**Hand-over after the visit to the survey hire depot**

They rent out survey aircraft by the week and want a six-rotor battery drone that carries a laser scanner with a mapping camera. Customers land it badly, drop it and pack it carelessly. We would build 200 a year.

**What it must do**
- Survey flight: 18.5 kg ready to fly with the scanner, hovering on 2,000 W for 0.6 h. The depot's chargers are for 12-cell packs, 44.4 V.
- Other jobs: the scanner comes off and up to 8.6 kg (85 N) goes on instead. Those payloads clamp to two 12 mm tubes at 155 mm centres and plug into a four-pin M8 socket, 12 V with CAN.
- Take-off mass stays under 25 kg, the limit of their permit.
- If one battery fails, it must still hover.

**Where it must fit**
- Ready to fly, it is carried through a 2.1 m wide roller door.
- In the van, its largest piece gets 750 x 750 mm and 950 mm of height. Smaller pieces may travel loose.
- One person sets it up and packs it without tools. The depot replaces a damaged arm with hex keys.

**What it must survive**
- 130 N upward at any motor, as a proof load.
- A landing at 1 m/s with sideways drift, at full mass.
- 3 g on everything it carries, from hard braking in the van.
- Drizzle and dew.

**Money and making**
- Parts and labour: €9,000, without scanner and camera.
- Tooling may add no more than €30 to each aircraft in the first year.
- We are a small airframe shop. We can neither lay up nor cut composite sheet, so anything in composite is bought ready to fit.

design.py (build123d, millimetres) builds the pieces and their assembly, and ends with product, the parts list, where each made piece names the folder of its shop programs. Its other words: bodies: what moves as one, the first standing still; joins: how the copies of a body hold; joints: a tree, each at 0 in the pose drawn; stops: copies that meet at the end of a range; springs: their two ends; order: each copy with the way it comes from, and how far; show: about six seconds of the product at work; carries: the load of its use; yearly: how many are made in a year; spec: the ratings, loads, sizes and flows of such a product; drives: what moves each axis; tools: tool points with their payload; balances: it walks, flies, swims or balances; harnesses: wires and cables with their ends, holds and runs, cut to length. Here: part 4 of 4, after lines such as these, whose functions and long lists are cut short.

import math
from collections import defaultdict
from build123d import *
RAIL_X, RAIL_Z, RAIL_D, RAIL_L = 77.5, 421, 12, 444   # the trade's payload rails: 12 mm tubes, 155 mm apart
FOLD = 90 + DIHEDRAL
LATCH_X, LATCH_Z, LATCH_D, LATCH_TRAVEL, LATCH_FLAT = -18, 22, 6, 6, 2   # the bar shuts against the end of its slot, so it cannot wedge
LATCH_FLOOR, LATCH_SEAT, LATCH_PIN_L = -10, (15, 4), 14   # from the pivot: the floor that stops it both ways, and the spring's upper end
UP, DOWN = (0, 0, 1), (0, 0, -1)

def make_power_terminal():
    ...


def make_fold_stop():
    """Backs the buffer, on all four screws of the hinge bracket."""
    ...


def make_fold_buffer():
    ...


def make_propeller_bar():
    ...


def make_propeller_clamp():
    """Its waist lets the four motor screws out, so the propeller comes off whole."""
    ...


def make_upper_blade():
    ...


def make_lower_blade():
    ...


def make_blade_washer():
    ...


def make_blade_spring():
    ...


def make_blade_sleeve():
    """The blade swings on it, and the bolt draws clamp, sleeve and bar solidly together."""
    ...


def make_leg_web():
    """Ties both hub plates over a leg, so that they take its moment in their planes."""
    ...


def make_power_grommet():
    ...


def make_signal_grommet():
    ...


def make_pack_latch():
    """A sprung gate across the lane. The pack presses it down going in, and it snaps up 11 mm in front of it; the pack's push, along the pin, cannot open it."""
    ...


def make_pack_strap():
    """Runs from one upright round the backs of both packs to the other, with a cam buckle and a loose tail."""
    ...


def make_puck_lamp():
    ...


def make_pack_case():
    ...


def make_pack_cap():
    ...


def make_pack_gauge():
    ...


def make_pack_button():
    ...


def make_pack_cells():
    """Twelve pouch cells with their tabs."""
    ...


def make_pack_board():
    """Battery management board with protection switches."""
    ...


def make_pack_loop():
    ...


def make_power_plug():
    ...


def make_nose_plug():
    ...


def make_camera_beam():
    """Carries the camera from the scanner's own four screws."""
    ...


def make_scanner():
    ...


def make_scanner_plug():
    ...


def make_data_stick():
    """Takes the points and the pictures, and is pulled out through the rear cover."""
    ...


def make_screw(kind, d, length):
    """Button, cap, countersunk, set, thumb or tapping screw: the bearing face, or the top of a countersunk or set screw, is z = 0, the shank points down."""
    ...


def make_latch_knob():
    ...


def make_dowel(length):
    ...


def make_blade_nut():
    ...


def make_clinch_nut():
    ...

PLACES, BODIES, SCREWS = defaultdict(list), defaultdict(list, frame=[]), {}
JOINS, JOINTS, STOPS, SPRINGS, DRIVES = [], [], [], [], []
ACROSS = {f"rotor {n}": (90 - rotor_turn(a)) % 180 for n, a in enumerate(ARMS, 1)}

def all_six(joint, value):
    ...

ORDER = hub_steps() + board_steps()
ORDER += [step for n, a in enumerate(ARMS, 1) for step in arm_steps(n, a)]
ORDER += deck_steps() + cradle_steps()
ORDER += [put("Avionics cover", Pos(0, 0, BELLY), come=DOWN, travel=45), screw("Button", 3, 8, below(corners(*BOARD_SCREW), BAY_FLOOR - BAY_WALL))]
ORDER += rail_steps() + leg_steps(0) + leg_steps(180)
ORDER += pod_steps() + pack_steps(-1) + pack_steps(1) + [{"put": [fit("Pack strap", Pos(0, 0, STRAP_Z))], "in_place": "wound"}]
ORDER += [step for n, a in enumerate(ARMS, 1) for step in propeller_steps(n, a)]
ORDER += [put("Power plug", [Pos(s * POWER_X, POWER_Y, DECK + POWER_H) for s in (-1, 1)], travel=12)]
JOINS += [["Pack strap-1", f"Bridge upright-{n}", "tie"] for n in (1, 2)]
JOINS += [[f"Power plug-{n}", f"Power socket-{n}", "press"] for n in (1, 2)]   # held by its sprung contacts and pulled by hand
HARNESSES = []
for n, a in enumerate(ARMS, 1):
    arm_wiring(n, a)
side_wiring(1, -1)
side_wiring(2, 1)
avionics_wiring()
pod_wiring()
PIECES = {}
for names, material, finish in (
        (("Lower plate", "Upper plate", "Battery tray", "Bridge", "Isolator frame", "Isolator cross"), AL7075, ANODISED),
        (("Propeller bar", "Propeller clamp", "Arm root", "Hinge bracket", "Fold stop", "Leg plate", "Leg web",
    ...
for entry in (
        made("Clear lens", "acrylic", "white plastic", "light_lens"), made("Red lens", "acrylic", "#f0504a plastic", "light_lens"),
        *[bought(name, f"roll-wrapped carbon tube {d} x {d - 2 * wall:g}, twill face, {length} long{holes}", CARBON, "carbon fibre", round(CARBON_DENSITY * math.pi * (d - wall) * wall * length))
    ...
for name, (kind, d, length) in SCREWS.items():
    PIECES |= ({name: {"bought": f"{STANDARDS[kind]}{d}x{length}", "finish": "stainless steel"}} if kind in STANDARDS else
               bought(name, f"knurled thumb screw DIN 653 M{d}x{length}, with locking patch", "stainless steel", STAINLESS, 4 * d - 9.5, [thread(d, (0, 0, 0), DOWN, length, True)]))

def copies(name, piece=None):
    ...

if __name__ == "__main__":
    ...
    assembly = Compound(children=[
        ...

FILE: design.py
        *copies("Scanner", make_scanner()),  # Scanner
        *copies("Pack case", make_pack_case()),  # Pack case
        *copies("Pack cells", make_pack_cells()),  # Pack cells

        *copies("Pack board", make_pack_board()),  # Pack board
        *copies("Pack cap", make_pack_cap()),  # Pack cap
        *copies("Pack gauge", make_pack_gauge()),  # Pack gauge
        *copies("Pack button", make_pack_button()),  # Pack button
        *copies("Pack loop", make_pack_loop()),  # Pack loop
        *copies("Pack latch", make_pack_latch()),  # Pack latch
        *copies("Propeller bar", make_propeller_bar()),  # Propeller bar
        *copies("Blade washer", make_blade_washer()),  # Blade washer
        *copies("Lower blade", make_lower_blade()),  # Lower blade
        *copies("Propeller clamp", make_propeller_clamp()),  # Propeller clamp
        *copies("Blade spring", make_blade_spring()),  # Blade spring
        *copies("Blade bolt", make_screw("Cap", 5, 25)),  # Blade bolt
        *copies("Upper blade", make_upper_blade()),  # Upper blade
        *copies("Power plug", make_power_plug()),  # Power plug
        *copies("Latch knob", make_latch_knob()),  # Latch knob
        *copies("Clinch nut", make_clinch_nut()),  # Clinch nut
        *copies("Fold stop", make_fold_stop()),  # Fold stop
        *copies("Fold buffer", make_fold_buffer()),  # Fold buffer
        *copies("Leg web", make_leg_web()),  # Leg web
        *copies("Power terminal", make_power_terminal()),  # Power terminal
        *copies("Power grommet", make_power_grommet()),  # Power grommet
        *copies("Signal grommet", make_signal_grommet()),  # Signal grommet
        *copies("Puck lamp", make_puck_lamp()),  # Puck lamp
        *copies("Pack strap", make_pack_strap()),  # Pack strap
        *copies("Blade sleeve", make_blade_sleeve()),  # Blade sleeve
        *copies("Blade nut", make_blade_nut()),  # Blade nut
        *copies("Camera beam", make_camera_beam()),  # Camera beam
        *copies("Scanner plug", make_scanner_plug()),  # Scanner plug
        *copies("Nose plug", make_nose_plug()),  # Nose plug
        *copies("Data stick", make_data_stick()),  # Data stick
        *copies("Saddle dowel", make_dowel(8)),  # Saddle dowel
        *copies("Bayonet pin", make_dowel(12)),  # Bayonet pin
        *copies("Latch pin", make_dowel(LATCH_PIN_L)),  # Latch pin
        *copies("Button screw M3x10"),  # Button screw M3x10
        *copies("Button screw M3x12"),  # Button screw M3x12
        *copies("Button screw M3x16"),  # Button screw M3x16
        *copies("Button screw M3x18"),  # Button screw M3x18
        *copies("Button screw M3x6"),  # Button screw M3x6
        *copies("Button screw M3x8"),  # Button screw M3x8
        *copies("Button screw M4x20"),  # Button screw M4x20
        *copies("Button screw M4x6"),  # Button screw M4x6
        *copies("Button screw M4x8"),  # Button screw M4x8
        *copies("Button screw M5x6"),  # Button screw M5x6
        *copies("Button screw M5x8"),  # Button screw M5x8
        *copies("Cap screw M2.5x5"),  # Cap screw M2.5x5
        *copies("Cap screw M3x10"),  # Cap screw M3x10
        *copies("Cap screw M3x12"),  # Cap screw M3x12
        *copies("Cap screw M3x16"),  # Cap screw M3x16
        *copies("Thumb screw M3x20"),  # Thumb screw M3x20
        *copies("Cap screw M3x30"),  # Cap screw M3x30
        *copies("Cap screw M4x10"),  # Cap screw M4x10
        *copies("Countersunk screw M6x20"),  # Countersunk screw M6x20
        *copies("Set screw M4x10"),  # Set screw M4x10
        *copies("Tapping screw 2.9x13"),  # Tapping screw 2.9x13
        *copies("Tapping screw 2.9x16"),  # Tapping screw 2.9x16
        *copies("Tapping screw 2.9x9.5"),  # Tapping screw 2.9x9.5
        *copies("Thumb screw M4x16"),  # Thumb screw M4x16
    ])

product = {
    "name": "Heavy-lift hexacopter with lidar pod",
    "yearly": 200,
    "pieces": PIECES, "bodies": dict(BODIES), "joins": JOINS, "joints": JOINTS, "stops": STOPS, "springs": SPRINGS, "drives": DRIVES,
    "order": ORDER, "harnesses": HARNESSES, "balances": True,
    "tools": [{"on": "Rail-1", "at": [0, 0, RAIL_Z], "payload_kg": 8.6}],   # on both rails, in place of the pod and its isolator
    "carries": [{"on": ["Rail-1", "Rail-2"], "newtons": 85}],
    "spec": {"grams": 18500,                 # 16 kg with both packs, and an estimated 2.5 kg of pod, isolator and mast; as drawn about 2 kg more
             "volts": 44.4, "watts": 2000, "run_hours": 0.6,
             "loads": [{"on": "Motor saddle-4", "newtons": 130, "way": list(UP)}]},   # 50 N m at the hinge, 1.5 times peak thrust
    "show": [{"move": ACROSS | all_six("latch", LATCH_TRAVEL), "seconds": 0.6},
             {"move": all_six("fold", FOLD / 2), "seconds": 0.9},
             {"move": all_six("fold", 0), "seconds": 0.9},
             {"move": all_six("latch", 0), "seconds": 0.2},
             {"light": True, "seconds": 0.3},
             {"move": all_six("rotor", 360), "seconds": 1},
             {"move": all_six("rotor", 2520), "seconds": 3, "steady": True}],
}
